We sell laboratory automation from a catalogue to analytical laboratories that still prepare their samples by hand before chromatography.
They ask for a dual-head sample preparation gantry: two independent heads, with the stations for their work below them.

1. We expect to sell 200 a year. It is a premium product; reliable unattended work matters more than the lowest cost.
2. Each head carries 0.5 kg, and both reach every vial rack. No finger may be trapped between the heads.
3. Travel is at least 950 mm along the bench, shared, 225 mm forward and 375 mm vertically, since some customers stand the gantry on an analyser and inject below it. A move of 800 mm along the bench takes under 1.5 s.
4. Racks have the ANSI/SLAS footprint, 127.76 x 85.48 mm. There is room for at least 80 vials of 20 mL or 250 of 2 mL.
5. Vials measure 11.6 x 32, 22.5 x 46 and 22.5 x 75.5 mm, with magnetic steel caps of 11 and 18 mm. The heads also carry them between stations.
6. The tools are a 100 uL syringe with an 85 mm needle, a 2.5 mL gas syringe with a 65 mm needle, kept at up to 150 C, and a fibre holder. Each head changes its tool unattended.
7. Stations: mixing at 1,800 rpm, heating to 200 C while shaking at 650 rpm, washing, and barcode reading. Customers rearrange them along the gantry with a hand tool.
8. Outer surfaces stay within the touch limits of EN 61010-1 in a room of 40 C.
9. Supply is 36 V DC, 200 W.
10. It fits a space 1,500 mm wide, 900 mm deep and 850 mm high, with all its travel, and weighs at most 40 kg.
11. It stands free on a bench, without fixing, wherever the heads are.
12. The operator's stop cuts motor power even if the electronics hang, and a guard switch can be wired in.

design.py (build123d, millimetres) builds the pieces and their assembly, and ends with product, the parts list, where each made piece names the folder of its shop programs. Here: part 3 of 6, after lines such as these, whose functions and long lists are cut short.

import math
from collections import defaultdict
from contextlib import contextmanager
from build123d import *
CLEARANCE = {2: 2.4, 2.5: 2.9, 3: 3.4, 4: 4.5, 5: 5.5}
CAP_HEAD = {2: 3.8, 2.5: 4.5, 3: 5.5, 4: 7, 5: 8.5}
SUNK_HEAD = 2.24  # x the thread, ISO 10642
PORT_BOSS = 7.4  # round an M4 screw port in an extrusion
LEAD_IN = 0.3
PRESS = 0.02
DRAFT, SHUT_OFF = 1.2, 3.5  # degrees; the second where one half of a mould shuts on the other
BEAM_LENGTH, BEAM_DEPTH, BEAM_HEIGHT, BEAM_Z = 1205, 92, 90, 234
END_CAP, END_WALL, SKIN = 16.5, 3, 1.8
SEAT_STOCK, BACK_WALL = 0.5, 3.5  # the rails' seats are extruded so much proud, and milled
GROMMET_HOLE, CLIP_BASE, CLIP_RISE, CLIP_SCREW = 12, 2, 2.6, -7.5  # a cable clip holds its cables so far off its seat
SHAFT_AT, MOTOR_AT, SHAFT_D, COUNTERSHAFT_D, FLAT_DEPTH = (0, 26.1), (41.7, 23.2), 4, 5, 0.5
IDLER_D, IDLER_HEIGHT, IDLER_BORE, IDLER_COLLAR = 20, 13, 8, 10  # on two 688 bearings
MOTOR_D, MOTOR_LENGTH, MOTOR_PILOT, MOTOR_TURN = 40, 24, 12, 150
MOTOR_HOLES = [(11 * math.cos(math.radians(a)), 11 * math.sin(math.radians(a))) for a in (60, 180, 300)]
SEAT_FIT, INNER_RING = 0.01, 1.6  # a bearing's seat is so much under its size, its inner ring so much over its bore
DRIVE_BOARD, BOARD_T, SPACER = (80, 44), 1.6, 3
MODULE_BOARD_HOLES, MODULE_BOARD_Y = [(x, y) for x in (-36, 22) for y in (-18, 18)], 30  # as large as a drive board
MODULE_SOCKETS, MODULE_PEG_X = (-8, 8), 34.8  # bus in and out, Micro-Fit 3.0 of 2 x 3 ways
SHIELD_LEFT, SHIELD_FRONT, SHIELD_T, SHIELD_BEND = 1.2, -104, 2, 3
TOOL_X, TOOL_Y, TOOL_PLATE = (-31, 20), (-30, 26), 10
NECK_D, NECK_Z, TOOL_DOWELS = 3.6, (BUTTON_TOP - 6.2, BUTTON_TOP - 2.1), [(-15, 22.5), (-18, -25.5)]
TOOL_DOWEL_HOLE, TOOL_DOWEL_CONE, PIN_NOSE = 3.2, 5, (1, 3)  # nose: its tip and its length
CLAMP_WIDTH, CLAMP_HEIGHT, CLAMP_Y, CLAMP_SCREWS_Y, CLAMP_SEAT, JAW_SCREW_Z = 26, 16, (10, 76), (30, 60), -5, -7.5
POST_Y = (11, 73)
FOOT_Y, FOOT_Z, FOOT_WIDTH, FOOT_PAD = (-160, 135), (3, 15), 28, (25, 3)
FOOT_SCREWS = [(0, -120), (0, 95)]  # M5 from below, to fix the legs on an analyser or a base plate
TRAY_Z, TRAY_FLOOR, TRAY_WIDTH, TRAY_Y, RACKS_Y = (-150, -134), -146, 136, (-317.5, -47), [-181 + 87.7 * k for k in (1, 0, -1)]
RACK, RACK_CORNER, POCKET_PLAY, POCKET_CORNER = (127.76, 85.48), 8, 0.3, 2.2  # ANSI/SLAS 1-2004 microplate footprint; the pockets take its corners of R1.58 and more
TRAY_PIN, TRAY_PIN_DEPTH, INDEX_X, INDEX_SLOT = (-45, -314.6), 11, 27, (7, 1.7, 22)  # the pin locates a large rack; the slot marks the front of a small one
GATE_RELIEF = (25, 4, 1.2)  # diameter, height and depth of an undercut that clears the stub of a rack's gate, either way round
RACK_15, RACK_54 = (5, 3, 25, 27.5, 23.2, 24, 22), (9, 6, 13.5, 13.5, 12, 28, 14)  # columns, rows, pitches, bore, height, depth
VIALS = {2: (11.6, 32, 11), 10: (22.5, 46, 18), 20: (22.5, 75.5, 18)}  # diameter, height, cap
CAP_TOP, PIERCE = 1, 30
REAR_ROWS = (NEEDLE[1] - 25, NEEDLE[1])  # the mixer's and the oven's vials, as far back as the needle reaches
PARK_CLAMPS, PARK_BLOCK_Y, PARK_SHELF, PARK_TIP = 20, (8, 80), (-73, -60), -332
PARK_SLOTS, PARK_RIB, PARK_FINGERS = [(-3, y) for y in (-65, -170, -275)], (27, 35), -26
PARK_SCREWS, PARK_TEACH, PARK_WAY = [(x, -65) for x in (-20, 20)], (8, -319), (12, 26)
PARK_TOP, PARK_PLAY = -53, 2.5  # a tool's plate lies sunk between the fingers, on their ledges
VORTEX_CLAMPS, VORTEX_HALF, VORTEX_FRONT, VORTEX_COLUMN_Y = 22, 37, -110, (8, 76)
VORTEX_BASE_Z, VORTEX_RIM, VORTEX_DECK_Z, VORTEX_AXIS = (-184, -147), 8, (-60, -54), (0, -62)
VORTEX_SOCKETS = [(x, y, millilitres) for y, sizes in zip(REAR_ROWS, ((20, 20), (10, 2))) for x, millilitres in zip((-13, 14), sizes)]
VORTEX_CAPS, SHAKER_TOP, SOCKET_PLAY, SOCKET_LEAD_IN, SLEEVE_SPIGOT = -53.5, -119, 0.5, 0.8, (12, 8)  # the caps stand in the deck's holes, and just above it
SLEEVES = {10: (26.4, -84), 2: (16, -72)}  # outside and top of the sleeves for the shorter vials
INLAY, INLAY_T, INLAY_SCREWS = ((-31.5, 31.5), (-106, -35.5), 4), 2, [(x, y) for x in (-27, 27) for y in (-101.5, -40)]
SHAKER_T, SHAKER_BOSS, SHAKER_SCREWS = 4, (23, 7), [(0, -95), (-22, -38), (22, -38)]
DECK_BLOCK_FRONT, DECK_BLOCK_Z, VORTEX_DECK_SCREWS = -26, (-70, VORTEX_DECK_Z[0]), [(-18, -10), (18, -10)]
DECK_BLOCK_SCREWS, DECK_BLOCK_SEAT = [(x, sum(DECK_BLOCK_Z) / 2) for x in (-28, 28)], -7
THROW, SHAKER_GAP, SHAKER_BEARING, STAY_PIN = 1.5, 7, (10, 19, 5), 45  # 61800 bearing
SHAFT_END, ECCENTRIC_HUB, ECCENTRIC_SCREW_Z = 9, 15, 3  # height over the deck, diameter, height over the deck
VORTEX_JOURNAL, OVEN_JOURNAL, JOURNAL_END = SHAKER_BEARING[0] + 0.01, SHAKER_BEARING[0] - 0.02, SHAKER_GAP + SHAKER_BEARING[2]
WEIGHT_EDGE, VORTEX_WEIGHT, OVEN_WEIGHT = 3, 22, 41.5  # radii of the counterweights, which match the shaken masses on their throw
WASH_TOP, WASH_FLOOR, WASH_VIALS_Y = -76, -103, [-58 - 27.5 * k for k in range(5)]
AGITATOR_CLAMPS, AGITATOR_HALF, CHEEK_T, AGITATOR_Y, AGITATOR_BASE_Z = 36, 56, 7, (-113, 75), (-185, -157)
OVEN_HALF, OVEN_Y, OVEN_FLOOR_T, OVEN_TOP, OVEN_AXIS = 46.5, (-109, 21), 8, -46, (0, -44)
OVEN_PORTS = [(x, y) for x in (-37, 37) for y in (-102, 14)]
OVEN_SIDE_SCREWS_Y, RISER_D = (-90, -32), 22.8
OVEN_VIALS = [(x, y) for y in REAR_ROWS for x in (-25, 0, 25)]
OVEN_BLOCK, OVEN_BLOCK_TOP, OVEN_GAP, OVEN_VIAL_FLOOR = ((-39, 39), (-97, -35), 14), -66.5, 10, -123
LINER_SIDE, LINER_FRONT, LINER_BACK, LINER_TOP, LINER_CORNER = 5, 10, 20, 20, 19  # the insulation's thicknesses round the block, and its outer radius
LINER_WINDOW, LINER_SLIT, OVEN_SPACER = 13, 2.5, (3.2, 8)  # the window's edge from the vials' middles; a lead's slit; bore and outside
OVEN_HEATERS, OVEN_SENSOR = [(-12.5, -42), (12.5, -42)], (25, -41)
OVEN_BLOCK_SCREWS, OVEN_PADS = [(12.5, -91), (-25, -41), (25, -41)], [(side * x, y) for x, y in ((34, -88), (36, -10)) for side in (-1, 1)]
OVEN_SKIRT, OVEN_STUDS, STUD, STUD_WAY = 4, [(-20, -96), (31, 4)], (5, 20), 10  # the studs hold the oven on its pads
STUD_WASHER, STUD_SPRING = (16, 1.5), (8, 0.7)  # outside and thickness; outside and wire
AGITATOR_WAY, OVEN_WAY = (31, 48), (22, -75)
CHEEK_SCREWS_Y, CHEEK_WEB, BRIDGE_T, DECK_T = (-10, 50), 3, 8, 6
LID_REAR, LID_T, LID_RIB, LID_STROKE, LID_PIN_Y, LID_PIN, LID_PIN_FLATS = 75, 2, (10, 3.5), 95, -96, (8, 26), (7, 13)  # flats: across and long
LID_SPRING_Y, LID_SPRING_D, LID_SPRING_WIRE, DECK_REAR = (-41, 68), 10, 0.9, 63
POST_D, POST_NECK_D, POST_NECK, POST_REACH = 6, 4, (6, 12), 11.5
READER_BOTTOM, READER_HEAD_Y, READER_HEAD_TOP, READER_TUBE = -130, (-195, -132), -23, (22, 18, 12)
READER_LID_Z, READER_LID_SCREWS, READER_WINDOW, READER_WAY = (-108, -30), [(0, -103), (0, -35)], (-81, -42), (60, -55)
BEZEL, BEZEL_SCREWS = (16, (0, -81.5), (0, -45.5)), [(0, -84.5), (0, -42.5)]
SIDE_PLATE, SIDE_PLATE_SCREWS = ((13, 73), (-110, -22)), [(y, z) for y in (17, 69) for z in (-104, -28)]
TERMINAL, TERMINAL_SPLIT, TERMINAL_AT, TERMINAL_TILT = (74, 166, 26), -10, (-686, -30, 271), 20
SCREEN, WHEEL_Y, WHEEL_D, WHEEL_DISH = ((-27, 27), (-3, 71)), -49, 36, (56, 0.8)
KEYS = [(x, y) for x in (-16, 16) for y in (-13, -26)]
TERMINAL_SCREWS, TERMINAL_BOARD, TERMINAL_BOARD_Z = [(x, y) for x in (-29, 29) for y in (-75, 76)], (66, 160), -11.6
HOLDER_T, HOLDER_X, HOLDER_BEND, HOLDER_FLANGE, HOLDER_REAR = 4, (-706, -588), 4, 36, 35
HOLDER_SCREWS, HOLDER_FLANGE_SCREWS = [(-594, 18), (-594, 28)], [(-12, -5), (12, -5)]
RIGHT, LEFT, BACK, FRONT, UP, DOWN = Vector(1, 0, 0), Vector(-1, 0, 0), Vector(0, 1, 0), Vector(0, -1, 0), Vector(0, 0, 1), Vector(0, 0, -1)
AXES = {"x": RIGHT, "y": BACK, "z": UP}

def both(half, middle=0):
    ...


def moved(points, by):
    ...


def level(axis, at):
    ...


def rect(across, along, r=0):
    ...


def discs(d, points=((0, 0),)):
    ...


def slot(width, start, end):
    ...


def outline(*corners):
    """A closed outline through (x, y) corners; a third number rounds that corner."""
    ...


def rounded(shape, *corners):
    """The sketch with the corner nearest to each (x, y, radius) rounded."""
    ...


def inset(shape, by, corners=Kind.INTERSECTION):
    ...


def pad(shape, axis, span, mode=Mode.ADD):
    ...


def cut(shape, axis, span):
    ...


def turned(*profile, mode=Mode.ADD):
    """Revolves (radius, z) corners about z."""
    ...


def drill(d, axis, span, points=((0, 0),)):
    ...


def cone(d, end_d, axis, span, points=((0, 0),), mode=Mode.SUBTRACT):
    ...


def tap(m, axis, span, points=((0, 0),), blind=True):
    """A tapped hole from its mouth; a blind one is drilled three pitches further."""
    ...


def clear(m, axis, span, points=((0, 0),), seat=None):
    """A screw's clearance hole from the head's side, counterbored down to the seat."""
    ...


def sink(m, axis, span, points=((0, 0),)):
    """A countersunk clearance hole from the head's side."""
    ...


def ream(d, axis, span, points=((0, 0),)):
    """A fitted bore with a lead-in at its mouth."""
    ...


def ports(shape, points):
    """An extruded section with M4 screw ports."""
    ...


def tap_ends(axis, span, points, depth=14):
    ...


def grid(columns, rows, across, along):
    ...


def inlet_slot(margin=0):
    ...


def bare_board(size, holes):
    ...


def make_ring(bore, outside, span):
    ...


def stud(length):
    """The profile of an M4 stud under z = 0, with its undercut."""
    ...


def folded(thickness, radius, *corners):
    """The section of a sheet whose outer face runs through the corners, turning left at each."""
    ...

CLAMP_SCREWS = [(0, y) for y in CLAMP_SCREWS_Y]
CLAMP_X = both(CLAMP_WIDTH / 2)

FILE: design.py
def post_section():
    skin = rect(CLAMP_X, POST_Y, 2.5)
    webs = rect(CLAMP_X, both(1, CLAMP_SCREWS_Y[0])) + rect(CLAMP_X, both(1, CLAMP_SCREWS_Y[1]))
    return ports(skin - inset(skin, 2) + webs, CLAMP_SCREWS)


def hanging(bottom):
    return bottom, -CLAMP_HEIGHT


def post(bottom):
    with BuildPart() as part:
        pad(post_section(), "z", hanging(bottom))
        tap_ends("z", hanging(bottom), CLAMP_SCREWS)
    return part.part


LEG_BOTTOM = FOOT_Z[1] - BEAM_Z


def make_leg():
    return post(LEG_BOTTOM)


def make_tray_post():
    return post(TRAY_Z[1])


def make_wash_post():
    return post(WASH_TOP)


def make_foot():
    with BuildPart() as foot:
        pad(rect(both(FOOT_WIDTH / 2), FOOT_Y, 4), "z", FOOT_Z)
        clear(4, "z", FOOT_Z, CLAMP_SCREWS, seat=FOOT_Z[0] + 5)
        tap(5, "z", (FOOT_Z[0], FOOT_Z[0] + 7.5), FOOT_SCREWS)
    return foot.part


GATE_RELIEFS = [(x, y) for y in RACKS_Y for x in both(RACK[0] / 2 + POCKET_PLAY + GATE_RELIEF[2] - GATE_RELIEF[0] / 2)]

def make_tray():
    half, (front, rear), (low, high) = TRAY_WIDTH / 2, TRAY_Y, TRAY_Z
    with BuildPart() as tray:
        pad(outline((-half, front, 4), (half, front, 4), (half, rear, 4), (16, rear, 25), (16, POST_Y[1] + 2, 4), (-16, POST_Y[1] + 2, 4), (-16, rear, 25), (-half, rear, 4)), "z", TRAY_Z)
        for y in RACKS_Y:
            cut(rect(both(RACK[0] / 2 + POCKET_PLAY), both(RACK[1] / 2 + POCKET_PLAY, y), POCKET_CORNER), "z", (TRAY_FLOOR, high))
            cut(rect(both(52), both(32, y), 8), "z", TRAY_Z)
            cut(rect(both(half + 5), both(22, y)), "z", (low, low + 2))
        cut(discs(GATE_RELIEF[0], GATE_RELIEFS), "z", (TRAY_FLOOR, TRAY_FLOOR + GATE_RELIEF[1]))
        cut(slot(9, (INDEX_X, front - 5), (INDEX_X, front + 5)), "z", TRAY_Z)  # the rack's slot shows here
        cut(rect(both(4.5), both(8, front)), "z", (high - 4, high))
        cut(rect((TRAY_PIN[0] + 5, INDEX_X), both(8, front), 4.5), "z", (low, low + 2))
        ream(3 - PRESS, "z", (high, high - TRAY_PIN_DEPTH), [TRAY_PIN])
        clear(4, "z", TRAY_Z, CLAMP_SCREWS, seat=low + 6)
    return tray.part


def rack_places(rack):
    return grid(*rack[:4])


def moulded_rack(rack, cup_wall):
    """A shell with cups that hang from its top and merge into one another."""
    bore, height, depth = rack[4:]
    wall, narrowing = 2, depth * math.tan(math.radians(DRAFT))
    plan = rect(both(RACK[0] / 2), both(RACK[1] / 2), RACK_CORNER)
    with BuildPart() as part:
        extrude(plan.face(), height, taper=DRAFT)
        extrude(inset(plan, wall + 0.7).face(), height - wall, taper=DRAFT, mode=Mode.SUBTRACT)
        cone(bore + 2 * cup_wall, bore + 2 * cup_wall - narrowing, "z", (height - wall, height - depth - wall), rack_places(rack), Mode.ADD)
        cone(bore, bore - 0.9 * narrowing, "z", (height, height - depth), rack_places(rack))
    return part.part


def make_rack_15():
    return moulded_rack(RACK_15, 1.5)


def rack_54_shell():
    return moulded_rack(RACK_54, 1.6)


def index_wedge():
    """The finger of the mould's core that forms the slot. It stands out of the rack's front, and leans where the cavity shuts on it."""
    (width, depth, height), front = INDEX_SLOT, -RACK[1] / 2
    lean, slope = (height * math.tan(math.radians(angle)) for angle in (SHUT_OFF, DRAFT))
    left, right = both(width / 2, INDEX_X)
    with BuildPart() as wedge:
        pad(outline((left, 0), (right, 0), (right - lean, height), (left + lean, height)), "y", both(width, front))
        pad(outline((front - 2 * lean, 0), (front + depth, 0), (front + depth - slope, height), (front - lean, height)), "x", both(width, INDEX_X), Mode.INTERSECT)
    return wedge.part


def make_rack_54():
    with BuildPart() as rack:
        add(rack_54_shell())
        add(index_wedge(), mode=Mode.SUBTRACT)  # a groove, so that the vial's cup stays shut
    return rack.part


def make_vial(millilitres):
    d, height, cap = VIALS[millilitres]
    r, neck, shoulder = d / 2, cap / 2 - 0.4, height - 0.65 * cap
    with BuildPart() as vial:
        turned((0, 0), (r - 0.8, 0), (r, 0.8), (r, shoulder - 2), (neck, shoulder), (neck, height), (neck - 2, height), (neck - 2, shoulder - 1), (r - 1, shoulder - 3), (r - 1, 1.2), (0, 1.2))
    return vial.part


def make_vial_cap(millilitres):
    """Origin on the vial's mouth."""
    r = VIALS[millilitres][2] / 2  # the septum is whole until the needle pierces it; it is drawn pierced
    with BuildPart() as cap:
        turned((0.5, 0), (r - 0.4, 0), (r - 0.4, -1.1 * r), (r, -1.1 * r), (r, 0.4), (r - 0.6, CAP_TOP), (0.45 * r, CAP_TOP), (0.45 * r, 0.5), (0.5, 0.5))
    return cap.part


# ---------------------------------------------------------------- Park station
PARK_HALF = PARK_CLAMPS + CLAMP_WIDTH / 2


def pairs(x):
    return [(side * x, y) for side in (-1, 1) for y in CLAMP_SCREWS_Y]


def make_park_block():
    front, rear = PARK_BLOCK_Y
    with BuildPart() as block:
        pad(rect(both(PARK_HALF), hanging(PARK_SHELF[0] - 5), 3), "y", PARK_BLOCK_Y)
        cut(rect(both(PARK_HALF - 3), (PARK_SHELF[0] - 2.5, -CLAMP_HEIGHT - 11), 8.5), "y", (front + 8, rear))
        tap(4, "z", (-CLAMP_HEIGHT, -CLAMP_HEIGHT - 14), pairs(PARK_CLAMPS), blind=False)
        clear(5, "y", (front + 8, front), PARK_SCREWS)
        drill(GROMMET_HOLE, "z", (PARK_SHELF[0] - 5, PARK_SHELF[0] + 2), [PARK_WAY])
    return block.part


PARK_RIB_TOPS = (-CLAMP_HEIGHT - 4, -40)
PARK_SENSORS = [(x + 13, y + 23) for x, y in PARK_SLOTS]
PARK_DOWEL_DEPTH = 7  # the pins stand 9 proud in holes with 0.2 of play, so a tool that is knocked jams upright
PARK_DOWELS = [p for at in PARK_SLOTS for p in moved(TOOL_DOWELS, at)]


def park_section():
    low, high = PARK_SHELF[0], PARK_TOP
    return outline((-PARK_HALF, low), (PARK_RIB[1], low, 2), (PARK_RIB[1], PARK_RIB_TOPS[0]), (PARK_RIB[0], PARK_RIB_TOPS[0]), (PARK_RIB[0], high, 3), (-PARK_HALF, high))


def make_park_arm():
    root, low, high = PARK_BLOCK_Y[0], *PARK_SHELF
    tips = PARK_FINGERS
    comb = [(-50, root - 30), (tips, root - 30, 6.5)]
    for x, y in PARK_SLOTS:
        comb += [(tips, y + 19, 3), (x + 20, y + 19, 6.5), (x + 20, y - 21.5, 6.5), (tips, y - 21.5, 3)]
    comb += [(tips, PARK_TIP, 4), (-10, PARK_TIP), (-10, PARK_TIP - 10), (-50, PARK_TIP - 10)]
    with BuildPart() as arm:
        pad(park_section(), "y", (PARK_TIP, root))
        cut(outline(*comb), "z", (low, PARK_TOP))
        for x, y in PARK_SLOTS:
            cut(rect((-50, x + TOOL_X[1] + PARK_PLAY), (y + TOOL_Y[0] - PARK_PLAY, y + TOOL_Y[1] + PARK_PLAY), 4.5), "z", (high, PARK_TOP))
        cut(outline((root, PARK_RIB_TOPS[0]), (PARK_TIP, PARK_RIB_TOPS[1], 6), (PARK_TIP, -50), (PARK_TIP - 10, -50), (PARK_TIP - 10, 0), (root, 0)), "x", PARK_RIB)
        tap(5, "y", (root, root - 13.5), PARK_SCREWS)
        ream(3 - PRESS, "z", (high, high - PARK_DOWEL_DEPTH), PARK_DOWELS)
        drill(4.1, "z", (high, low), PARK_SENSORS)
        drill(16.1, "z", (PARK_TOP, PARK_TOP - 1), [PARK_TEACH])
    return arm.part


def make_locating_pin():
    """Its nose and the cone under the tool's hole catch a tool that is 2 mm off its place."""
    tip_d, nose = PIN_NOSE
    with BuildPart() as pin:
        turned((0, 0), (1.5, 0), (1.5, 16 - nose), (tip_d / 2, 16), (0, 16))
    return pin.part


def make_teach_disc():
    """The target on which a head is taught a module's place."""
    with BuildPart() as disc:
        pad(discs(16) - discs(3), "z", (-1, 0))
    return disc.part


# ---------------------------------------------------------------- Vortex mixer, wash station, agitator
HUNG_MOTOR_HOLES = [(y, x) for x, y in MOTOR_HOLES]


def motor_seat(axis, top):
    """Holes for a flat motor that hangs under a deck 3 thick, and for the pin that keeps the shaker from turning."""
    ream(MOTOR_PILOT, "z", (top, top - 3), [axis])
    sink(3, "z", (top, top - 3), moved(HUNG_MOTOR_HOLES, axis))
    ream(3.98, "z", (top, top - 9), [(axis[0], axis[1] + STAY_PIN)])


def bearing_seat(axis, bottom, relief):
    """The shaker's bearing is pressed in by its outer ring, and its slot runs on the pin; the inner ring is free up to the height relief."""
    x, y = axis[0], axis[1] + THROW
    ream(SHAKER_BEARING[1] - PRESS, "z", (bottom, bottom + SHAKER_BEARING[2]), [(x, y)])
    drill(15, "z", (bottom, bottom + relief), [(x, y)])
    cut(slot(4.1, (x, axis[1] + STAY_PIN - 1), (x, axis[1] + STAY_PIN + 4)), "z", (bottom, bottom + 5))


def eccentric(weight, journal, shoulder):
    """A journal with a counterweight of that radius opposite the throw. It stands on the shaft's end, with a set screw on the flat; origin on the deck."""
    hub, r, top, span = ECCENTRIC_HUB / 2, journal / 2, JOURNAL_END, (0.5, SHAKER_GAP - 0.5)
    tip, root = math.sqrt(weight ** 2 - WEIGHT_EDGE ** 2), math.sqrt(hub ** 2 - WEIGHT_EDGE ** 2)
    plan = discs(2 * weight) - rect(both(weight), (-WEIGHT_EDGE, weight)) + discs(ECCENTRIC_HUB)
    with BuildPart() as part:
        pad(rounded(plan, *[(side * x, -WEIGHT_EDGE, radius) for side in (-1, 1) for x, radius in ((tip, 1), (root, 2))]), "z", span)
        if shoulder:
            pad(discs(11.6, [(0, THROW)]), "z", (span[1], SHAKER_GAP))
        pad(discs(journal, [(0, THROW)]), "z", (span[1], top - LEAD_IN))
        cone(journal, 2 * (r - LEAD_IN), "z", (top - LEAD_IN, top), [(0, THROW)], Mode.ADD)
        ream(SHAFT_D + 0.02, "z", (span[0], SHAFT_END))
        tap(3, "x", (hub, 0), [(0, ECCENTRIC_SCREW_Z)], blind=False)
    return part.part


def make_eccentric():
    """The mixer's: it is pressed into the inner ring, which is backed through the plate meanwhile."""
    return eccentric(VORTEX_WEIGHT, VORTEX_JOURNAL, shoulder=True)


def make_oven_eccentric():
    """The inner ring slips over it: the oven stands on its pads, and the bearing only leads it round."""
    return eccentric(OVEN_WEIGHT, OVEN_JOURNAL, shoulder=False)


def board_room(low, top, rear):
    """Tapped holes for a module's board under a deck 11 thick, and the window of its two bus sockets in the rear wall."""
    tap(3, "z", (top - 11, top - 4), moved([(y, x) for x, y in MODULE_BOARD_HOLES], (0, MODULE_BOARD_Y)))
    cut(rect(both(MODULE_SOCKETS[1] + 8), (rear - 6, rear)), "z", (low, top - 11 - SPACER))


VORTEX_LID_SCREWS = [(x, y) for x in both(31) for y in (VORTEX_FRONT + 6, -10)]


def make_vortex_base():
    low, top = VORTEX_BASE_Z
    with BuildPart() as base:
        pad(rect(both(VORTEX_HALF), (VORTEX_FRONT, VORTEX_COLUMN_Y[1]), 3), "z", VORTEX_BASE_Z)
        pad(rect(both(VORTEX_HALF), (VORTEX_FRONT, VORTEX_COLUMN_Y[0] - 2), 3) - rect(both(VORTEX_HALF - 2.5), (VORTEX_FRONT + 4, VORTEX_COLUMN_Y[1]), 8.5), "z", (top, top + VORTEX_RIM))
        cut(rect(both(26.5), (VORTEX_FRONT + 4, -25), 8.5), "z", (low, top - 3))
        cut(rect(both(26.5), (-45, VORTEX_COLUMN_Y[1] - 4), 8.5), "z", (low, top - 11))
        motor_seat(VORTEX_AXIS, top)
        clear(4, "z", (top - 11, top), pairs(VORTEX_CLAMPS), seat=top - 7)
        board_room(low, top, VORTEX_COLUMN_Y[1])
        drill(5, "x", (VORTEX_HALF, VORTEX_HALF - 3), [(VORTEX_AXIS[1], top + ECCENTRIC_SCREW_Z)])  # for the key of the eccentric's set screw
        tap(3, "z", (low, low + 8), VORTEX_LID_SCREWS)
    return base.part


def flat_lid(plan, holes):
    with BuildPart() as lid:
        pad(plan, "z", (0, 1.5))
        clear(3, "z", (0, 1.5), holes)
    return lid.part


def make_vortex_bottom():
    return flat_lid(rect(both(VORTEX_HALF - 1), (VORTEX_FRONT + 1, VORTEX_COLUMN_Y[1] - 1), 2), VORTEX_LID_SCREWS)


def vortex_column_section():
    skin = rect(both(VORTEX_HALF - 1), VORTEX_COLUMN_Y, 3)
    section = skin - inset(skin, 2) + rect(both(VORTEX_HALF - 4), (VORTEX_COLUMN_Y[0], VORTEX_COLUMN_Y[0] + 4))
    for x, y in pairs(VORTEX_CLAMPS):
        section += rect((x, math.copysign(VORTEX_HALF - 2, x)), both(1.25, y))
    return ports(section, pairs(VORTEX_CLAMPS))


def make_vortex_column():
    front = VORTEX_COLUMN_Y[0]
    with BuildPart() as column:
        pad(vortex_column_section(), "z", hanging(VORTEX_BASE_Z[1]))
        tap_ends("z", hanging(VORTEX_BASE_Z[1]), pairs(VORTEX_CLAMPS))
        tap(3, "y", (front, front + 4), DECK_BLOCK_SCREWS, blind=False)
    return column.part


def make_deck_block():
    rear = VORTEX_COLUMN_Y[0]
    with BuildPart() as block:
        pad(rect(both(VORTEX_HALF - SHIELD_T), DECK_BLOCK_Z), "y", (DECK_BLOCK_FRONT, rear))
        clear(3, "y", (DECK_BLOCK_FRONT, rear), DECK_BLOCK_SCREWS, seat=DECK_BLOCK_SEAT)
        tap(4, "z", DECK_BLOCK_Z[::-1], VORTEX_DECK_SCREWS, blind=False)
    return block.part


GUARD_SCREWS_Y, GUARD_REAR = (-88, -50), -28
GUARD_PATH = [(-VORTEX_HALF, GUARD_REAR), (-VORTEX_HALF, VORTEX_FRONT - SHIELD_T), (VORTEX_HALF, VORTEX_FRONT - SHIELD_T), (VORTEX_HALF, GUARD_REAR)]
GUARD_Z = (VORTEX_BASE_Z[1] + VORTEX_RIM + 1, VORTEX_DECK_Z[1])
INLAY_Z = VORTEX_DECK_Z[1] - INLAY_T
GUARD_SCREWS = [(y, VORTEX_DECK_Z[0] + 2) for y in GUARD_SCREWS_Y]


def make_vortex_deck():
    half, rear = VORTEX_HALF - SHIELD_T, VORTEX_COLUMN_Y[0]
    with BuildPart() as deck:
        pad(rect(both(half), (VORTEX_FRONT, rear - 0.2)), "z", VORTEX_DECK_Z)
        for side in (-1, 1):
            cut(outline((side * (half - 3), VORTEX_FRONT), (side * half, VORTEX_FRONT), (side * half, VORTEX_FRONT + 3)), "z", VORTEX_DECK_Z)
            tap(2, "x", (side * half, side * (half - 5)), GUARD_SCREWS)
        cut(rect(*INLAY), "z", (INLAY_Z, VORTEX_DECK_Z[1]))
        cut(rect(both(27), (REAR_ROWS[0] - 13, REAR_ROWS[1] + 13), 8.5), "z", VORTEX_DECK_Z)
        tap(3, "z", (INLAY_Z, VORTEX_DECK_Z[0]), INLAY_SCREWS, blind=False)
        sink(4, "z", VORTEX_DECK_Z[::-1], VORTEX_DECK_SCREWS)
    return deck.part


def make_deck_inlay():
    """Its holes pass the vials, and steady their caps while the shaker swings their feet round."""
    span = VORTEX_DECK_Z[1], INLAY_Z
    with BuildPart() as inlay:
        pad(inset(rect(*INLAY), 0.2), "z", span)
        for x, y, millilitres in VORTEX_SOCKETS:
            d, _, cap = VIALS[millilitres]
            width = max(d + 1, cap + 3 * THROW)
            cut(slot(width, (x, y), (x, y - THROW)) if y == REAR_ROWS[0] else discs(width, [(x, y)]), "z", span)  # the front row swings further
        sink(3, "z", span, INLAY_SCREWS)
    return inlay.part


def make_vortex_guard():
    with BuildPart() as guard:
        pad(folded(SHIELD_T, SHIELD_BEND, *GUARD_PATH), "z", GUARD_Z)
        clear(2, "x", both(VORTEX_HALF), GUARD_SCREWS)
    return guard.part


SHAKER_BOTTOM = VORTEX_BASE_Z[1] + SHAKER_GAP
SHAKER_FLOOR = SHAKER_BOTTOM + SHAKER_T
SHAKER_SEAT, SHAKER_CENTRE = SHAKER_FLOOR + 8, (VORTEX_AXIS[0], VORTEX_AXIS[1] + THROW)


def make_shaker_plate():
    d, height = SHAKER_BOSS
    with BuildPart() as plate:
        pad(rect(both(30), (VORTEX_FRONT + 10, -7), 8), "z", (SHAKER_BOTTOM, SHAKER_FLOOR))
        pad(discs(d, [SHAKER_CENTRE]), "z", (SHAKER_FLOOR, SHAKER_BOTTOM + height))
        bearing_seat(VORTEX_AXIS, SHAKER_BOTTOM, height)
        tap(3, "z", (SHAKER_FLOOR, SHAKER_BOTTOM), SHAKER_SCREWS, blind=False)
    return plate.part


def vortex_floor(millilitres):
    return VORTEX_CAPS - CAP_TOP - VIALS[millilitres][1]


def vial_socket(millilitres, top, points=((0, 0),)):
    d = VIALS[millilitres][0] + SOCKET_PLAY
    drill(d, "z", (top, vortex_floor(millilitres)), points)
    cone(d + 2 * SOCKET_LEAD_IN, d, "z", (top, top - SOCKET_LEAD_IN), points)


def make_vortex_shaker():
    with BuildPart() as shaker:
        pad(rect(both(30), (VORTEX_FRONT + 10, -32), 8), "z", (SHAKER_FLOOR, SHAKER_TOP))
        vial_socket(20, SHAKER_TOP, [(x, y) for x, y, size in VORTEX_SOCKETS if size not in SLEEVES])
        ream(SLEEVE_SPIGOT[0] - 0.08, "z", (SHAKER_TOP, SHAKER_TOP - SLEEVE_SPIGOT[1] - 1), [(x, y) for x, y, size in VORTEX_SOCKETS if size in SLEEVES])
        drill(SHAKER_BOSS[0] + 0.5, "z", (SHAKER_FLOOR, SHAKER_BOTTOM + SHAKER_BOSS[1] + 0.5), [SHAKER_CENTRE])
        clear(3, "z", (SHAKER_TOP, SHAKER_FLOOR), SHAKER_SCREWS, seat=SHAKER_SEAT)
    return shaker.part


def vial_sleeve(millilitres):
    """Lifts a shorter vial's cap into the deck."""
    (d, top), r, low = SLEEVES[millilitres], SLEEVE_SPIGOT[0] / 2, SHAKER_TOP - SLEEVE_SPIGOT[1]
    with BuildPart() as sleeve:
        turned((0, low), (r - 0.5, low), (r, low + 0.5), (r, SHAKER_TOP), (d / 2, SHAKER_TOP), (d / 2, top), (0, top))
        vial_socket(millilitres, top)
    return sleeve.part


def make_wide_sleeve():
    return vial_sleeve(10)


def make_narrow_sleeve():
    return vial_sleeve(2)


def make_wash_holder():
    front, rear, top = WASH_VIALS_Y[-1] - 18, WASH_VIALS_Y[0] + 18, WASH_TOP
    with BuildPart() as holder:
        pad(outline((POST_Y[1], top), (front, top, 1), (front, WASH_FLOOR - 4, 1), (rear, WASH_FLOOR - 4, 1), (rear, top - 8, 5.5), (POST_Y[1], top - 8)), "x", both(14))
        cut(rect((front + 4, rear - 4), (WASH_FLOOR + 2, top - 5), 4.5), "x", both(14))
        drill(23, "z", (top, WASH_FLOOR), [(0, y) for y in WASH_VIALS_Y])
        clear(4, "z", (top - 8, top), CLAMP_SCREWS)
    return holder.part


CHEEK_X = AGITATOR_HALF - CHEEK_T / 2
CHEEK_SCREWS = [(side * CHEEK_X, y) for side in (-1, 1) for y in CHEEK_SCREWS_Y]
BRIDGE_Z = hanging(-CLAMP_HEIGHT - BRIDGE_T)
BRIDGE_SCREWS = [(y, sum(BRIDGE_Z) / 2) for y in (20, 45)]
AGITATOR_LID_SCREWS = [(x, y) for x in both(45) for y in (-100, 30)]
OVEN_FLOOR_Z = (AGITATOR_BASE_Z[1] + SHAKER_GAP, AGITATOR_BASE_Z[1] + SHAKER_GAP + OVEN_FLOOR_T)


def make_agitator_base():
    low, top = AGITATOR_BASE_Z
    with BuildPart() as base:
        pad(rect(both(AGITATOR_HALF + 1), AGITATOR_Y, 3), "z", AGITATOR_BASE_Z)
        lobe, rear = OVEN_STUDS[1], -16
        cut(outline((-40, AGITATOR_Y[0] + 4, 8.5), (40, AGITATOR_Y[0] + 4, 8.5), (40, lobe[1] + 10, 8.5), (lobe[0] - 9, lobe[1] + 10, 8.5), (lobe[0] - 9, rear, 3), (-40, rear, 8.5)), "z", (low, top - 3))
        cut(rect(both(40), (-30, AGITATOR_Y[1] - 4), 8.5), "z", (low, top - 11))
        motor_seat(OVEN_AXIS, top)
        clear(4, "z", AGITATOR_BASE_Z, CHEEK_SCREWS, seat=top - 10)
        drill(12, "z", (top, top - 11), [AGITATOR_WAY])
        board_room(low, top, AGITATOR_Y[1])
        ream(3.95, "z", (top, top - 11), OVEN_PADS)
        (x, y), rear_stud = moved(OVEN_STUDS, (0, -THROW))  # the middles of their orbits; the front one, far from the stay pin, swings wider
        cut(slot(STUD_WAY, (x - THROW, y), (x + THROW, y)) + discs(STUD_WAY, [rear_stud]), "z", (top, top - 3))
        tap(3, "z", (low, low + 8), AGITATOR_LID_SCREWS)
        drill(3, "y", (AGITATOR_Y[0], AGITATOR_Y[0] + 4), [(0, low + 12)])  # vents the motor's room
    return base.part


def make_agitator_bottom():
    return flat_lid(rect(both(AGITATOR_HALF - 6), (AGITATOR_Y[0] + 1, AGITATOR_Y[1] - 1), 2), AGITATOR_LID_SCREWS)


def make_agitator_cheek():
    low = AGITATOR_BASE_Z[1]
    with BuildPart() as cheek:
        pad(outline((-25, low), (65, low), (65, -4, 2), (9, -4, 2), (-25, -43, 5)), "x", both(CHEEK_T / 2))
        cut(outline((-19, low + 18, 6.5), (59, low + 18, 6.5), (59, -30, 6.5), (-5.7, -30, 6.5), (-19, -45.3, 6.5)), "x", (-CHEEK_T / 2, CHEEK_T / 2 - CHEEK_WEB))
        clear(3, "x", both(CHEEK_T / 2), BRIDGE_SCREWS)
        tap(4, "z", (low, low + 12), [(0, y) for y in CHEEK_SCREWS_Y])
    return cheek.part


def make_agitator_bridge():
    half = AGITATOR_HALF - CHEEK_T
    with BuildPart() as bridge:
        pad(rect(both(half), (12, 68)), "z", BRIDGE_Z)
        cut(rect(both(22), (-5, 52), 8.5), "z", BRIDGE_Z)
        tap(4, "z", BRIDGE_Z[::-1], pairs(AGITATOR_CLAMPS), blind=False)
        for side in (-1, 1):
            tap(3, "x", (side * half, side * (half - 7)), BRIDGE_SCREWS)
    return bridge.part


def oven_plan():
    return rect(both(OVEN_HALF), OVEN_Y, 3)


OVEN_SCREW_Z = OVEN_FLOOR_Z[0] + 3
OVEN_SIDE_SCREWS, OVEN_FRONT_SCREW = [(y, OVEN_SCREW_Z) for y in OVEN_SIDE_SCREWS_Y], [(0, OVEN_SCREW_Z)]


def make_oven_floor():
    """Lies inside the wall, which is screwed to its edges."""
    low, gap = OVEN_FLOOR_Z[0], SKIN + 0.05
    half, front = OVEN_HALF - gap, OVEN_Y[0] + gap
    with BuildPart() as floor:
        pad(rect(both(half), (front, OVEN_Y[1] - gap)), "z", OVEN_FLOOR_Z)
        for x, y in OVEN_PORTS:  # clears the wall's screw ports
            cut(rect(both(11, x + math.copysign(6, x)), both(11, y + math.copysign(6, y)), 4.5), "z", OVEN_FLOOR_Z)
        bearing_seat(OVEN_AXIS, low, SHAKER_BEARING[2] + 1)
        tap(4, "z", OVEN_FLOOR_Z, OVEN_STUDS, blind=False)
        sink(3, "z", OVEN_FLOOR_Z, OVEN_BLOCK_SCREWS)
        tap(3, "y", (front, front + 7), OVEN_FRONT_SCREW)
        for side in (-1, 1):
            tap(3, "x", (side * half, side * (half - 7)), OVEN_SIDE_SCREWS)
    return floor.part


def oven_section():
    section = oven_plan() - inset(oven_plan(), SKIN)
    for x, y in OVEN_PORTS:
        section += rect((x, math.copysign(OVEN_HALF - 1, x)), both(1, y))
    return ports(section, OVEN_PORTS)


OVEN_WALL_Z, OVEN_BLOCK_BOTTOM = (AGITATOR_BASE_Z[1] + OVEN_SKIRT, OVEN_TOP), OVEN_FLOOR_Z[1] + OVEN_GAP
LID_SPRING_Z = OVEN_BLOCK_TOP + POST_REACH


def make_oven_wall():
    with BuildPart() as wall:
        pad(oven_section(), "z", OVEN_WALL_Z)
        tap(4, "z", (OVEN_TOP, OVEN_TOP - 14), OVEN_PORTS, blind=False)
        clear(3, "y", (OVEN_Y[0], OVEN_Y[0] + SKIN), OVEN_FRONT_SCREW)
        clear(3, "x", both(OVEN_HALF), OVEN_SIDE_SCREWS)
        drill(GROMMET_HOLE, "y", (OVEN_Y[1], OVEN_Y[1] - SKIN), [OVEN_WAY])
        drill(LID_SPRING_D + 2, "y", (OVEN_Y[1], OVEN_Y[1] - SKIN), [(0, LID_SPRING_Z)])
    return wall.part


def make_oven_block():
    """Stands on three insulating spacers, so that the floor and its bearing stay cool. Its thin stainless screws go in beside the wells."""
    low, top = OVEN_BLOCK_BOTTOM, OVEN_BLOCK_TOP
    with BuildPart() as block:
        pad(rect(*OVEN_BLOCK), "z", (low, top))
        ream(23.2, "z", (top, OVEN_VIAL_FLOOR), OVEN_VIALS)
        tap(4, "z", (top, top - 7), [(0, LID_SPRING_Y[0])])
        drill(6.6, "z", (top, top - 50), OVEN_HEATERS)
        drill(4.1, "z", (top, top - 32), [OVEN_SENSOR])
        tap(3, "z", (low, low + 9), OVEN_BLOCK_SCREWS)
    return block.part


RISER_HEIGHT = VIALS[20][1] - VIALS[10][1]


def make_vial_riser():
    """Brings a 10 mL vial's cap up to where the foot reaches it; an M4 screw draws it out for a 20 mL vial"""
    r = RISER_D / 2
    with BuildPart() as riser:
        turned((0, 0), (r - 0.5, 0), (r, 0.5), (r, RISER_HEIGHT - 0.5), (r - 0.5, RISER_HEIGHT), (0, RISER_HEIGHT))
        tap(4, "z", (RISER_HEIGHT, RISER_HEIGHT - 8))
    return riser.part


LINER_Y = (OVEN_BLOCK[1][0] - LINER_FRONT, OVEN_BLOCK[1][1] + LINER_BACK)


def liner_plan():
    """Fills the wall at the sides and in front, and clears its screw ports."""
    return rect(both(OVEN_BLOCK[0][1] + LINER_SIDE), LINER_Y, LINER_CORNER) - discs(PORT_BOSS + 0.6, OVEN_PORTS)


def make_oven_mat():
    """Insulates the block's underside; the spacers stand in its holes"""
    with BuildPart() as mat:
        pad(liner_plan(), "z", (OVEN_FLOOR_Z[1], OVEN_BLOCK_BOTTOM))
        drill(OVEN_SPACER[1], "z", (OVEN_FLOOR_Z[1], OVEN_BLOCK_BOTTOM), OVEN_BLOCK_SCREWS)
    return mat.part


def make_oven_insulation():
    """A hood over the block. Its top pad fills the room under the deck, but for the vials' window; the leads are pressed down into its slits"""
    top, rear = (OVEN_BLOCK_TOP, OVEN_BLOCK_TOP + LINER_TOP), (REAR_ROWS[1], LINER_Y[1])
    with BuildPart() as hood:
        pad(liner_plan(), "z", (OVEN_BLOCK_BOTTOM, top[1]))
        cut(rect(*OVEN_BLOCK), "z", (OVEN_BLOCK_BOTTOM, OVEN_BLOCK_TOP))
        cut(rect(both(OVEN_VIALS[-1][0] + LINER_WINDOW), (REAR_ROWS[0] - LINER_WINDOW, REAR_ROWS[1] + LINER_WINDOW), LINER_WINDOW), "z", top)
        cut(rect(both(LID_SPRING_D / 2 + 1), rear), "z", top)  # for the lid's spring and its post
        for x, _ in (*OVEN_HEATERS, OVEN_SENSOR):
            cut(rect(both(LINER_SLIT / 2, x), rear), "z", top)
    return hood.part


def make_glide_pad():
    """The oven lies over it; the barb of its stem is left off"""
    with BuildPart() as glide:
        turned((0, -3), (1.7, -3), (2, -2.7), (2, 0), (6, 0), (6, SHAKER_GAP, 1), (0, SHAKER_GAP))
    return glide.part


STUD_SPRING_Z = (OVEN_FLOOR_Z[0] - STUD[1], AGITATOR_BASE_Z[1] - 3 - STUD_WASHER[1])


def make_stud_spring():
    """Draws the oven down on its pads with 10 N, so that it doesn't rock; its washer glides under the base's deck."""
    outside, wire = STUD_SPRING
    return make_ring(outside - 2 * wire, outside, (0, STUD_SPRING_Z[1] - STUD_SPRING_Z[0]))


def make_oven_deck():
    """Runs on behind the oven, so that the open lid is still guided over 77 and doesn't cock."""
    top, length = OVEN_TOP + DECK_T, (OVEN_Y[0], DECK_REAR)
    with BuildPart() as deck:
        pad(rect(both(OVEN_HALF - 5), length), "z", (OVEN_TOP, top - 3))
        pad(rect(both(OVEN_HALF - 2.3), length), "z", (top - 3, top))
        cut(rect(both(OVEN_VIALS[-1][0] + 12), (REAR_ROWS[0] - 12, REAR_ROWS[1] + 15), 12), "z", (top, OVEN_TOP))
        sink(4, "z", (top, OVEN_TOP), OVEN_PORTS)
        cut(rect(both(LID_RIB[0] / 2 + 0.3), length), "z", (top - LID_RIB[1] - 0.2, top))
        cut(slot(4.2, (0, LID_PIN_Y), (0, LID_PIN_Y + LID_STROKE)), "z", (OVEN_TOP, top))  # ends the lid's travel
    return deck.part


LID_Y, LID_Z = (OVEN_Y[0], LID_REAR), (OVEN_TOP + DECK_T, OVEN_TOP + DECK_T + LID_T)
LID_THREAD_Z, LID_HOLES = (LID_Z[1], LID_Z[0] - LID_RIB[1]), [(0, LID_PIN_Y), (0, LID_SPRING_Y[1])]


def oven_lid_section():
    low, top = LID_Z
    room = rect(both(OVEN_HALF - 2), (low - 3.3, low)) + rect(both(OVEN_HALF - 4.5), (OVEN_TOP, low))
    return rect(both(OVEN_HALF), (OVEN_TOP + 0.7, top), 1) - room + rect(both(LID_RIB[0] / 2), LID_THREAD_Z)


def make_oven_lid():
    """Over the deck's window its underside is masked from the powder: the bright metal throws the block's heat back"""
    with BuildPart() as lid:
        pad(oven_lid_section(), "y", LID_Y)
        tap(4, "z", LID_THREAD_Z, LID_HOLES, blind=False)
    return lid.part


PIN_STUD, POST_STUD = LID_T + DECK_T, LID_T + LID_RIB[1]


def lid_pin_blank():
    r, height = LID_PIN[0] / 2, LID_PIN[1]
    with BuildPart() as pin:
        turned(*stud(PIN_STUD), (5, 0), (5, 3), (r, 3), (r, height - 0.5), (r - 0.5, height), (0, height))
    return pin.part


def make_lid_pin():
    """It stays 2 under the towers. As an arm draws back, its pusher opens the lid by this pin; a spring shuts it."""
    (d, height), (across, length) = LID_PIN, LID_PIN_FLATS
    with BuildPart() as pin:
        add(lid_pin_blank())
        for side in (-1, 1):
            cut(rect(both(d), (side * across / 2, side * d)), "z", (height - length, height))
    return pin.part


def make_spring_post():
    r, neck, (near, far), top = POST_D / 2, POST_NECK_D / 2, POST_NECK, POST_NECK[1] + 2
    with BuildPart() as stem:
        turned(*stud(POST_STUD), (r, 0), (r, near), (neck, near), (neck, far), (r, far), (r, top - 0.5), (r - 0.5, top), (0, top))
    return stem.part


LID_SPRING_ENDS = (LID_SPRING_Y[0] + POST_NECK_D / 2, LID_SPRING_Y[1] - POST_NECK_D / 2)


def make_lid_spring():
    """Its hooks lie in the necks of the two posts."""
    return make_ring(LID_SPRING_D - 2 * LID_SPRING_WIRE, LID_SPRING_D, (0, LID_SPRING_ENDS[1] - LID_SPRING_ENDS[0]))


# ---------------------------------------------------------------- Barcode reader
READER_AXIS, READER_DUCT = (0, READER_BOTTOM + CLAMP_WIDTH / 2), 22

def reader_plan(top):
    return rect(CLAMP_X, (READER_AXIS[1], top)) + discs(CLAMP_WIDTH, [READER_AXIS])


def reader_window(width):
    return slot(width, (0, READER_WINDOW[0] + 5), (0, READER_WINDOW[1] - 9))


def reader_pocket(face, way, depth):
    cut(rect(both(11), READER_LID_Z, 3.5), "y", (face, face + way * 1.5))
    cut(rect(both(9), (READER_LID_Z[0] + 10, READER_LID_Z[1] - 10), 6.5), "y", (face, face + way * depth))
    tap(3, "y", (face + way * 1.5, face + way * 9), READER_LID_SCREWS)
    inner = face + way * (depth + 8)
    cut(reader_window(10), "y", (inner, inner - way * 8))
    tap(2, "y", (inner, inner - way * 8), BEZEL_SCREWS, blind=False)
    ream(READER_TUBE[0] + 0.1, "y", (inner, inner - way * READER_TUBE[2]), [READER_AXIS])
    drill(16, "y", (inner, inner - way * (READER_DUCT + 8)), [READER_AXIS])  # the leads' way from the tube to the scanner
    drill(6, "z", (READER_BOTTOM, READER_LID_Z[0] + 13), [(0, inner - way * READER_DUCT)])


def make_reader_post():
    front, rear = CLAMP_Y
    with BuildPart() as body:
        pad(reader_plan(-CLAMP_HEIGHT), "y", CLAMP_Y)
        reader_pocket(rear, -1, rear - front - 8)
        drill(GROMMET_HOLE, "x", (CLAMP_X[1], 0), [READER_WAY])
        cut(rect((42, 66), (-85, -50), 6.5), "x", (CLAMP_X[0], -6))  # under the side plate, to plug in the leads
        tap(2, "x", (CLAMP_X[0], CLAMP_X[0] + 6), SIDE_PLATE_SCREWS)
        tap(4, "z", (-CLAMP_HEIGHT, -CLAMP_HEIGHT - 11), CLAMP_SCREWS)
    return body.part


def make_reader_head():
    front, rear = READER_HEAD_Y
    with BuildPart() as head:
        pad(reader_plan(READER_HEAD_TOP), "y", READER_HEAD_Y)
        reader_pocket(front, 1, rear - front - 8)
        drill(16.1, "z", (READER_HEAD_TOP, READER_HEAD_TOP - 1), [(0, sum(READER_HEAD_Y) / 2)])
    return head.part


READER_TUBE_Y = (READER_HEAD_Y[1] - READER_TUBE[2], CLAMP_Y[0] + READER_TUBE[2])


def make_reader_tube():
    return make_ring(READER_TUBE[1], READER_TUBE[0], (0, READER_TUBE_Y[1] - READER_TUBE_Y[0]))


def make_reader_lid():
    return flat_lid(rect(both(10.8), (READER_LID_Z[0] + 0.2, READER_LID_Z[1] - 0.2), 3.5), READER_LID_SCREWS)


def make_reader_bezel():
    with BuildPart() as bezel:
        pad(slot(*BEZEL) - reader_window(10), "z", (0, 1))
        clear(2, "z", (0, 1), BEZEL_SCREWS)
    return bezel.part


def make_side_plate():
    with BuildPart() as plate:
        pad(rect(*SIDE_PLATE, 2), "z", (0, 1))
        clear(2, "z", (0, 1), SIDE_PLATE_SCREWS)
    return plate.part


def make_scanner():
    """A scan engine whose window fills the slot; origin on the pocket's floor."""
    with BuildPart() as scanner:
        pad(rect(both(8), (READER_WINDOW[0] - 6, READER_WINDOW[1] - 1), 6), "z", (0, 22))
        pad(reader_window(9.8), "z", (-7, 0))
    return scanner.part


# ---------------------------------------------------------------- Terminal
TERMINAL_WALL, SWITCH_HEIGHT = 2, 5
TERMINAL_GLAND = (0, -17)


def terminal_plan():
    return rect(both(TERMINAL[0] / 2), both(TERMINAL[1] / 2), 6)


def key_plan(x, y, play):
    key = rect(both(11.5 + play, x), both(5 + play, y), 2)
    return key - discs(WHEEL_D + 9 - 2 * play, [(0, WHEEL_Y)])


def make_terminal_front():
    with BuildPart() as shell:
        pad(terminal_plan(), "z", (TERMINAL_SPLIT, 0))
        fillet(shell.edges().group_by(Axis.Z)[-1], 2.5)
        cut(inset(terminal_plan(), TERMINAL_WALL), "z", (TERMINAL_SPLIT, -TERMINAL_WALL))
        pad(discs(7, TERMINAL_SCREWS), "z", (TERMINAL_SPLIT, -1))
        drill(2.3, "z", (TERMINAL_SPLIT, -1.5), TERMINAL_SCREWS)
        cut(rect(*SCREEN, 1), "z", (0, -TERMINAL_WALL))
        drill(WHEEL_D + 1, "z", (0, -TERMINAL_WALL), [(0, WHEEL_Y)])
        cone(WHEEL_DISH[0], WHEEL_DISH[0] - 8, "z", (0, -WHEEL_DISH[1]), [(0, WHEEL_Y)])
        for x, y in KEYS:
            cut(key_plan(x, y, 0.4), "z", (0, -TERMINAL_WALL))
    return shell.part


def make_terminal_back():
    back = -TERMINAL[2]
    with BuildPart() as shell:
        pad(terminal_plan(), "z", (back, TERMINAL_SPLIT))
        fillet(shell.edges().group_by(Axis.Z)[0], 4)
        cut(inset(terminal_plan(), TERMINAL_WALL), "z", (back + 2.5, TERMINAL_SPLIT))
        pad(discs(9, TERMINAL_SCREWS), "z", (back + 2, TERMINAL_BOARD_Z))
        clear(3, "z", (back, TERMINAL_BOARD_Z), TERMINAL_SCREWS, seat=TERMINAL_BOARD_Z - 2)
        pad(discs(8, HOLDER_FLANGE_SCREWS), "z", (back + 2, back + 10))
        drill(2.3, "z", (back, back + 10), HOLDER_FLANGE_SCREWS)
        drill(7, "y", (-TERMINAL[1] / 2, 3 - TERMINAL[1] / 2), [TERMINAL_GLAND])
    return shell.part


def make_terminal_board():
    return bare_board(TERMINAL_BOARD, TERMINAL_SCREWS)


def make_keypad():
    """Four keys on one silicone web, which stands on the board by its rim."""
    web = rect(both(30), (-34, -5.5), 2) - discs(WHEEL_D + 3, [(0, WHEEL_Y)])
    with BuildPart() as keypad:
        pad(web, "z", (-TERMINAL_WALL - 1.5, -TERMINAL_WALL))
        for side in (-1, 1):
            pad(rect((side * 28, side * 30), (-31, -8.5)), "z", (TERMINAL_SPLIT, -TERMINAL_WALL - 1))
        for x, y in KEYS:
            pad(key_plan(x, y, 0), "z", (-TERMINAL_WALL, 1))
        pad(discs(3, KEYS), "z", (TERMINAL_SPLIT + SWITCH_HEIGHT + 0.25, -TERMINAL_WALL))
    return keypad.part


def make_scroll_wheel():
    with BuildPart() as wheel:
        turned((7.2, -5), (WHEEL_D / 2, -5), (WHEEL_D / 2, 2, 1), (7.2, 1.2))
        drill(5, "z", (3, 1), [(-9, 9)])
    return wheel.part


def make_wheel_encoder():
    with BuildPart() as encoder:
        turned((0, TERMINAL_SPLIT), (12, TERMINAL_SPLIT), (12, -5.1), (7.1, -5.1), (7.1, 2, 1), (0, 2))
    return encoder.part


def make_strain_relief():
    with BuildPart() as sleeve:
        turned((2.5, 3.5), (4.5, 3.5), (4.5, 2), (3.5, 2), (3.5, 0), (5, 0), (5, -4), (4.2, -5), (3.3, -24), (2.5, -24))
        for z in (-9, -13.5, -18):
            cut(discs(10) - discs(6), "z", (z, z - 1.5))
    return sleeve.part


TERMINAL_PLACE = Location(TERMINAL_AT, (90 - TERMINAL_TILT, 0, 0))


def holder_path():
    """The holder's outer face in y and z: down the terminal's back, then under the beam's end."""
    tilt, bottom = math.radians(TERMINAL_TILT), BEAM_Z - HOLDER_T
    back = (TERMINAL_PLACE * Pos(0, 0, -TERMINAL[2])).position
    corner = back.Y - (back.Z - bottom) * math.tan(tilt)
    return [(corner + HOLDER_FLANGE * math.sin(tilt), HOLDER_FLANGE * math.cos(tilt) - HOLDER_T), (corner, -HOLDER_T), (HOLDER_REAR, -HOLDER_T)]


HOLDER_FLANGE_END, HOLDER_ARM_FRONT = TERMINAL_AT[0] + 20, 11


def make_terminal_holder():
    """In the beam's coordinates."""
    on_terminal = Pos(0, 0, -BEAM_Z) * TERMINAL_PLACE * Pos(0, 0, -TERMINAL[2])
    with BuildPart() as holder:
        pad(folded(HOLDER_T, HOLDER_BEND, *holder_path()), "x", HOLDER_X)
        cut(rect((HOLDER_FLANGE_END, HOLDER_X[1] + 10), (-40, HOLDER_ARM_FRONT), 4), "z", (-5, HOLDER_FLANGE))
        cut(outline((HOLDER_X[0], -4), (HOLDER_FLANGE_END, HOLDER_REAR), (HOLDER_X[0], HOLDER_REAR)), "z", (-5, 0))
        clear(4, "z", (-HOLDER_T, 0), HOLDER_SCREWS)
        extrude((on_terminal * discs(CLEARANCE[3], HOLDER_FLANGE_SCREWS)).faces(), -HOLDER_T, mode=Mode.SUBTRACT)
    return holder.part


# ---------------------------------------------------------------- Standard parts
def hexagon(across):
    return outline(*[tuple(Vector(across / math.sqrt(3), 0).rotate(Axis.Z, a))[:2] for a in range(0, 360, 60)])


def make_screw(standard, d, length):
    r, tip = d / 2, 0.12 * d
    heads = {
        "ISO4762": lambda: [(r, 0), (CAP_HEAD[d] / 2, 0), (CAP_HEAD[d] / 2, 0.9 * d), (CAP_HEAD[d] / 2 - 0.08 * d, d), (0, d)],
        "ISO7380": lambda: [(r, 0), (0.95 * d, 0), (0.95 * d, 0.1 * d), (0.75 * d, 0.38 * d), (0.42 * d, 0.55 * d), (0, 0.55 * d)],
        "ISO10642": lambda: [(r, r - SUNK_HEAD * r), (SUNK_HEAD * r, 0), (0, 0)],
        "ISO4026": lambda: [(r, 0), (0, 0)],
        "TAPPING": lambda: [(r, 0), (0.95 * d, 0), (0.95 * d, 0.48 * d), (0.62 * d, 0.83 * d), (0, 0.83 * d)],
    }
    head = heads[standard]()
    with BuildPart() as screw:
        turned((0, -length), (r - tip, -length), (r, tip - length), *head)
        cut(hexagon(d * {"ISO4762": 0.8, "ISO4026": 0.5}.get(standard, 0.63)), "z", (head[-1][1], head[-1][1] - 0.4 * d))
    return screw.part


def make_shoulder_screw(d, thread, shoulder, head):
    """Origin on the shoulder's face; shoulder and head: diameter and length."""
    (r, length), (head_r, height) = ((size / 2, along) for size, along in (shoulder, head))
    with BuildPart() as screw:
        turned((0, -thread), (0.38 * d, -thread), (d / 2, 0.12 * d - thread), (d / 2, 0), (r, 0), (r, length), (head_r, length), (head_r, length + height - 0.3), (head_r - 0.3, length + height), (0, length + height))
        cut(hexagon(0.63 * d), "z", (length + height, length + 0.3 * height))
    return screw.part


def make_flanged_ring(bore, outside, width, flange):
    inner, r = (bore + INNER_RING + 0.1) / 2, outside / 2
    with BuildPart() as ring:
        turned((inner, 0), (flange / 2, 0), (flange / 2, 1), (r, 1), (r, width - 0.2), (r - 0.2, width), (inner, width))
        for span in ((0, 0.3), (width - 0.3, width)):
            drill(outside - 1.8, "z", span)
    return ring.part


def make_inner_ring(bore, outside, width, flange):
    return make_ring(bore, bore + INNER_RING, (0, width))


def make_grommet(panel, hole=GROMMET_HOLE):
    """Origin on the panel's face."""
    r = hole / 2
    with BuildPart() as grommet:
        turned((r - 1.5, 1.2), (r + 1.5, 1.2, 0.8), (r + 1.5, 0), (r, 0), (r, -panel), (r + 0.7, -panel), (r - 0.3, -panel - 1.2), (r - 1.5, -panel - 1.2))
    return grommet.part


def make_inlet_grommet():
    """Origin on the wall's face."""
    with BuildPart() as grommet:
        for margin, span in ((1.5, (0, 1.2)), (0, (-BACK_WALL, 0)), (0.5, (-BACK_WALL - 1, -BACK_WALL))):
            pad(inlet_slot(margin) - inlet_slot(-1), "z", span)
    return grommet.part


def make_cable_clip():
    """Its bar grips a flat cable and the gas tube beside it, which run along x over the sunk screw."""
    with BuildPart() as clip:
        pad(rect((CLIP_SCREW - 4.5, 3), both(5.3), 1), "z", (0, CLIP_BASE))
        pad(rect(both(5.3), (CLIP_BASE, CLIP_RISE + 1.6)) - rect(both(4.5), both(CLIP_RISE - CLIP_BASE, CLIP_RISE)), "x", both(2))
        sink(3, "z", (CLIP_BASE, 0), [(CLIP_SCREW, 0)])
    return clip.part


def make_idler_sleeve():
    r, collar = IDLER_BORE / 2, IDLER_COLLAR / 2
    with BuildPart() as sleeve:
        turned((2.05, 0), (collar, 0), (collar, 1.9), (r, 1.9), (r, IDLER_HEIGHT - 1.1), (collar, IDLER_HEIGHT - 1.1), (collar, IDLER_HEIGHT), (2.05, IDLER_HEIGHT))
    return sleeve.part


def make_pad(d, height):
    with BuildPart() as rubber:
        turned((0, 0), (d / 2, 0), (d / 2 - 0.8, -height), (0, -height))
    return rubber.part


def make_clip():
    with BuildPart() as clip:
        pad(discs(11) - discs(5) - outline((0, 2), (-6, 3.2), (-6, -3.2), (0, -2)), "z", (0, 0.7))
    return clip.part


def make_lamp():
    with BuildPart() as lamp:
        turned((0, 0), (1.9, 0), (1.9, 1), (1.5, 1), (1.5, 5.2, 1.4), (0, 5.2))
    return lamp.part


# ---------------------------------------------------------------- Assembly: places, bodies, joints and order
places, bodies, order = defaultdict(list), defaultdict(list), [[]]
joins, joints, couples, drives, stops, followers, loops, springs, cables, tools = ([] for _ in range(10))
HERE = Location()
LEAD, FLAT, GAS, BUS, PTFE = "black rubber", "grey plastic", "clear", "black rubber", "white plastic"
# Set screws, studs, the latches' screws and all screws of the shaken parts go in with thread-locker.


def facing(origin, z_dir, x_dir=None):
    return Plane(origin, x_dir=x_dir, z_dir=z_dir).location


class Fitter:
    """Fits pieces to one body, in the coordinates of one sub-assembly."""

    def __init__(self, at, body):
        self.at, self.body = at, body

    def within(self, at=HERE, body=None):
        return Fitter(self.at * at, body or self.body)

    def point(self, *p):
        return [round(v, 3) for v in (self.at * Pos(*p)).position]

    def way(self, v):
        return [round(b - a, 5) for a, b in zip(self.at.position, (self.at * Pos(v)).position)]

    def copy(self, name, at=HERE, body=None):
        places[name].append(self.at * at)
        bodies[body or self.body].append(last(name))
        return last(name)

    def put(self, copies, way, travel=60):
        order[-1].append({"put": copies, "from": self.way(way), "travel": travel})

    def fit(self, name, way, at=HERE, travel=60, body=None, **held):
        """Puts one copy on from that way; held names its joins, as press=other copy."""
        copy = self.copy(name, at, body)
        self.put([copy], way, travel)
        joins.extend([copy, other, how] for how, other in held.items())
        return copy

    def fit_all(self, name, way, ats, travel=60, **held):
        copies = [self.copy(name, at) for at in ats]
        self.put(copies, way, travel)
        joins.extend([copy, other, how] for copy in copies for how, other in held.items())
        return copies

    def screws(self, name, way, seat, points, travel=30):
        """Screws whose heads look that way and bear at seat along it."""
        axis = next(a for a, v in AXES.items() if v.dot(way))
        return self.fit_all(name, way, [facing(level(axis, seat).from_local_coords(p), way) for p in points], travel)

    def wind(self, *copies):
        order[-1].extend({"put": [copy], "in_place": "wound"} for copy in copies)

    @contextmanager
    def group(self, name, way=None, travel=60, path=None):
        order.append([])
        yield
        steps = order.pop()
        order[-1].append({"group": name, "steps": steps})
        order[-1].append({"put": ["@" + name], **({"path": [self.way(move) for move in path]} if path else {"from": self.way(way), "travel": travel})})

    def joint(self, kind, name, at, axis, **more):
        """Hangs a new body of that name on this one."""
        joints.append({"name": name, "type": kind, "on": self.body, "moves": name, "at": self.point(*at), "axis": self.way(axis), **more})
        return self.within(body=name)

    def via(self, *points):
        return [[self.body, self.point(*p), self.way(way)] for p, way in points]


def last(name):
    return f"{name}-{len(places[name])}"


def riders(body):
    """The copies that move with that body."""
    return bodies[body] + [copy for joint in joints if joint["on"] == body for copy in riders(joint["moves"])]


def cable(d, finish, *through):
    cables.append({"d": d, "finish": finish, "through": [p for part in through for p in part]})


def fit_grommet(fitter, panel, wall, point, way, kind="Grommet"):
    fitter.fit(f"{kind} {panel:g}", way, facing(point, way), 10, snap=wall)


def fit_clip(fitter, point, way, along):
    clip = fitter.within(facing(point, way, along))
    clip.fit("Cable clip", UP, travel=12)
    clip.screws("Sunk screw M3x6", UP, CLIP_BASE, [(CLIP_SCREW, 0)], 12)


def fit_bearing(fixed, turning, kind, at, way):
    rings = fixed.copy(f"{kind} outer ring", at), turning.copy(f"{kind} inner ring", at)
    fixed.put(list(rings), way, 15)
    return rings


def fit_motor(fixed, turning, at, way, rotor="Motor rotor"):
    motor = [fixed.copy("Motor stator", at), turning.copy(rotor, at)]
    fixed.put(motor, way, 45)
    return motor
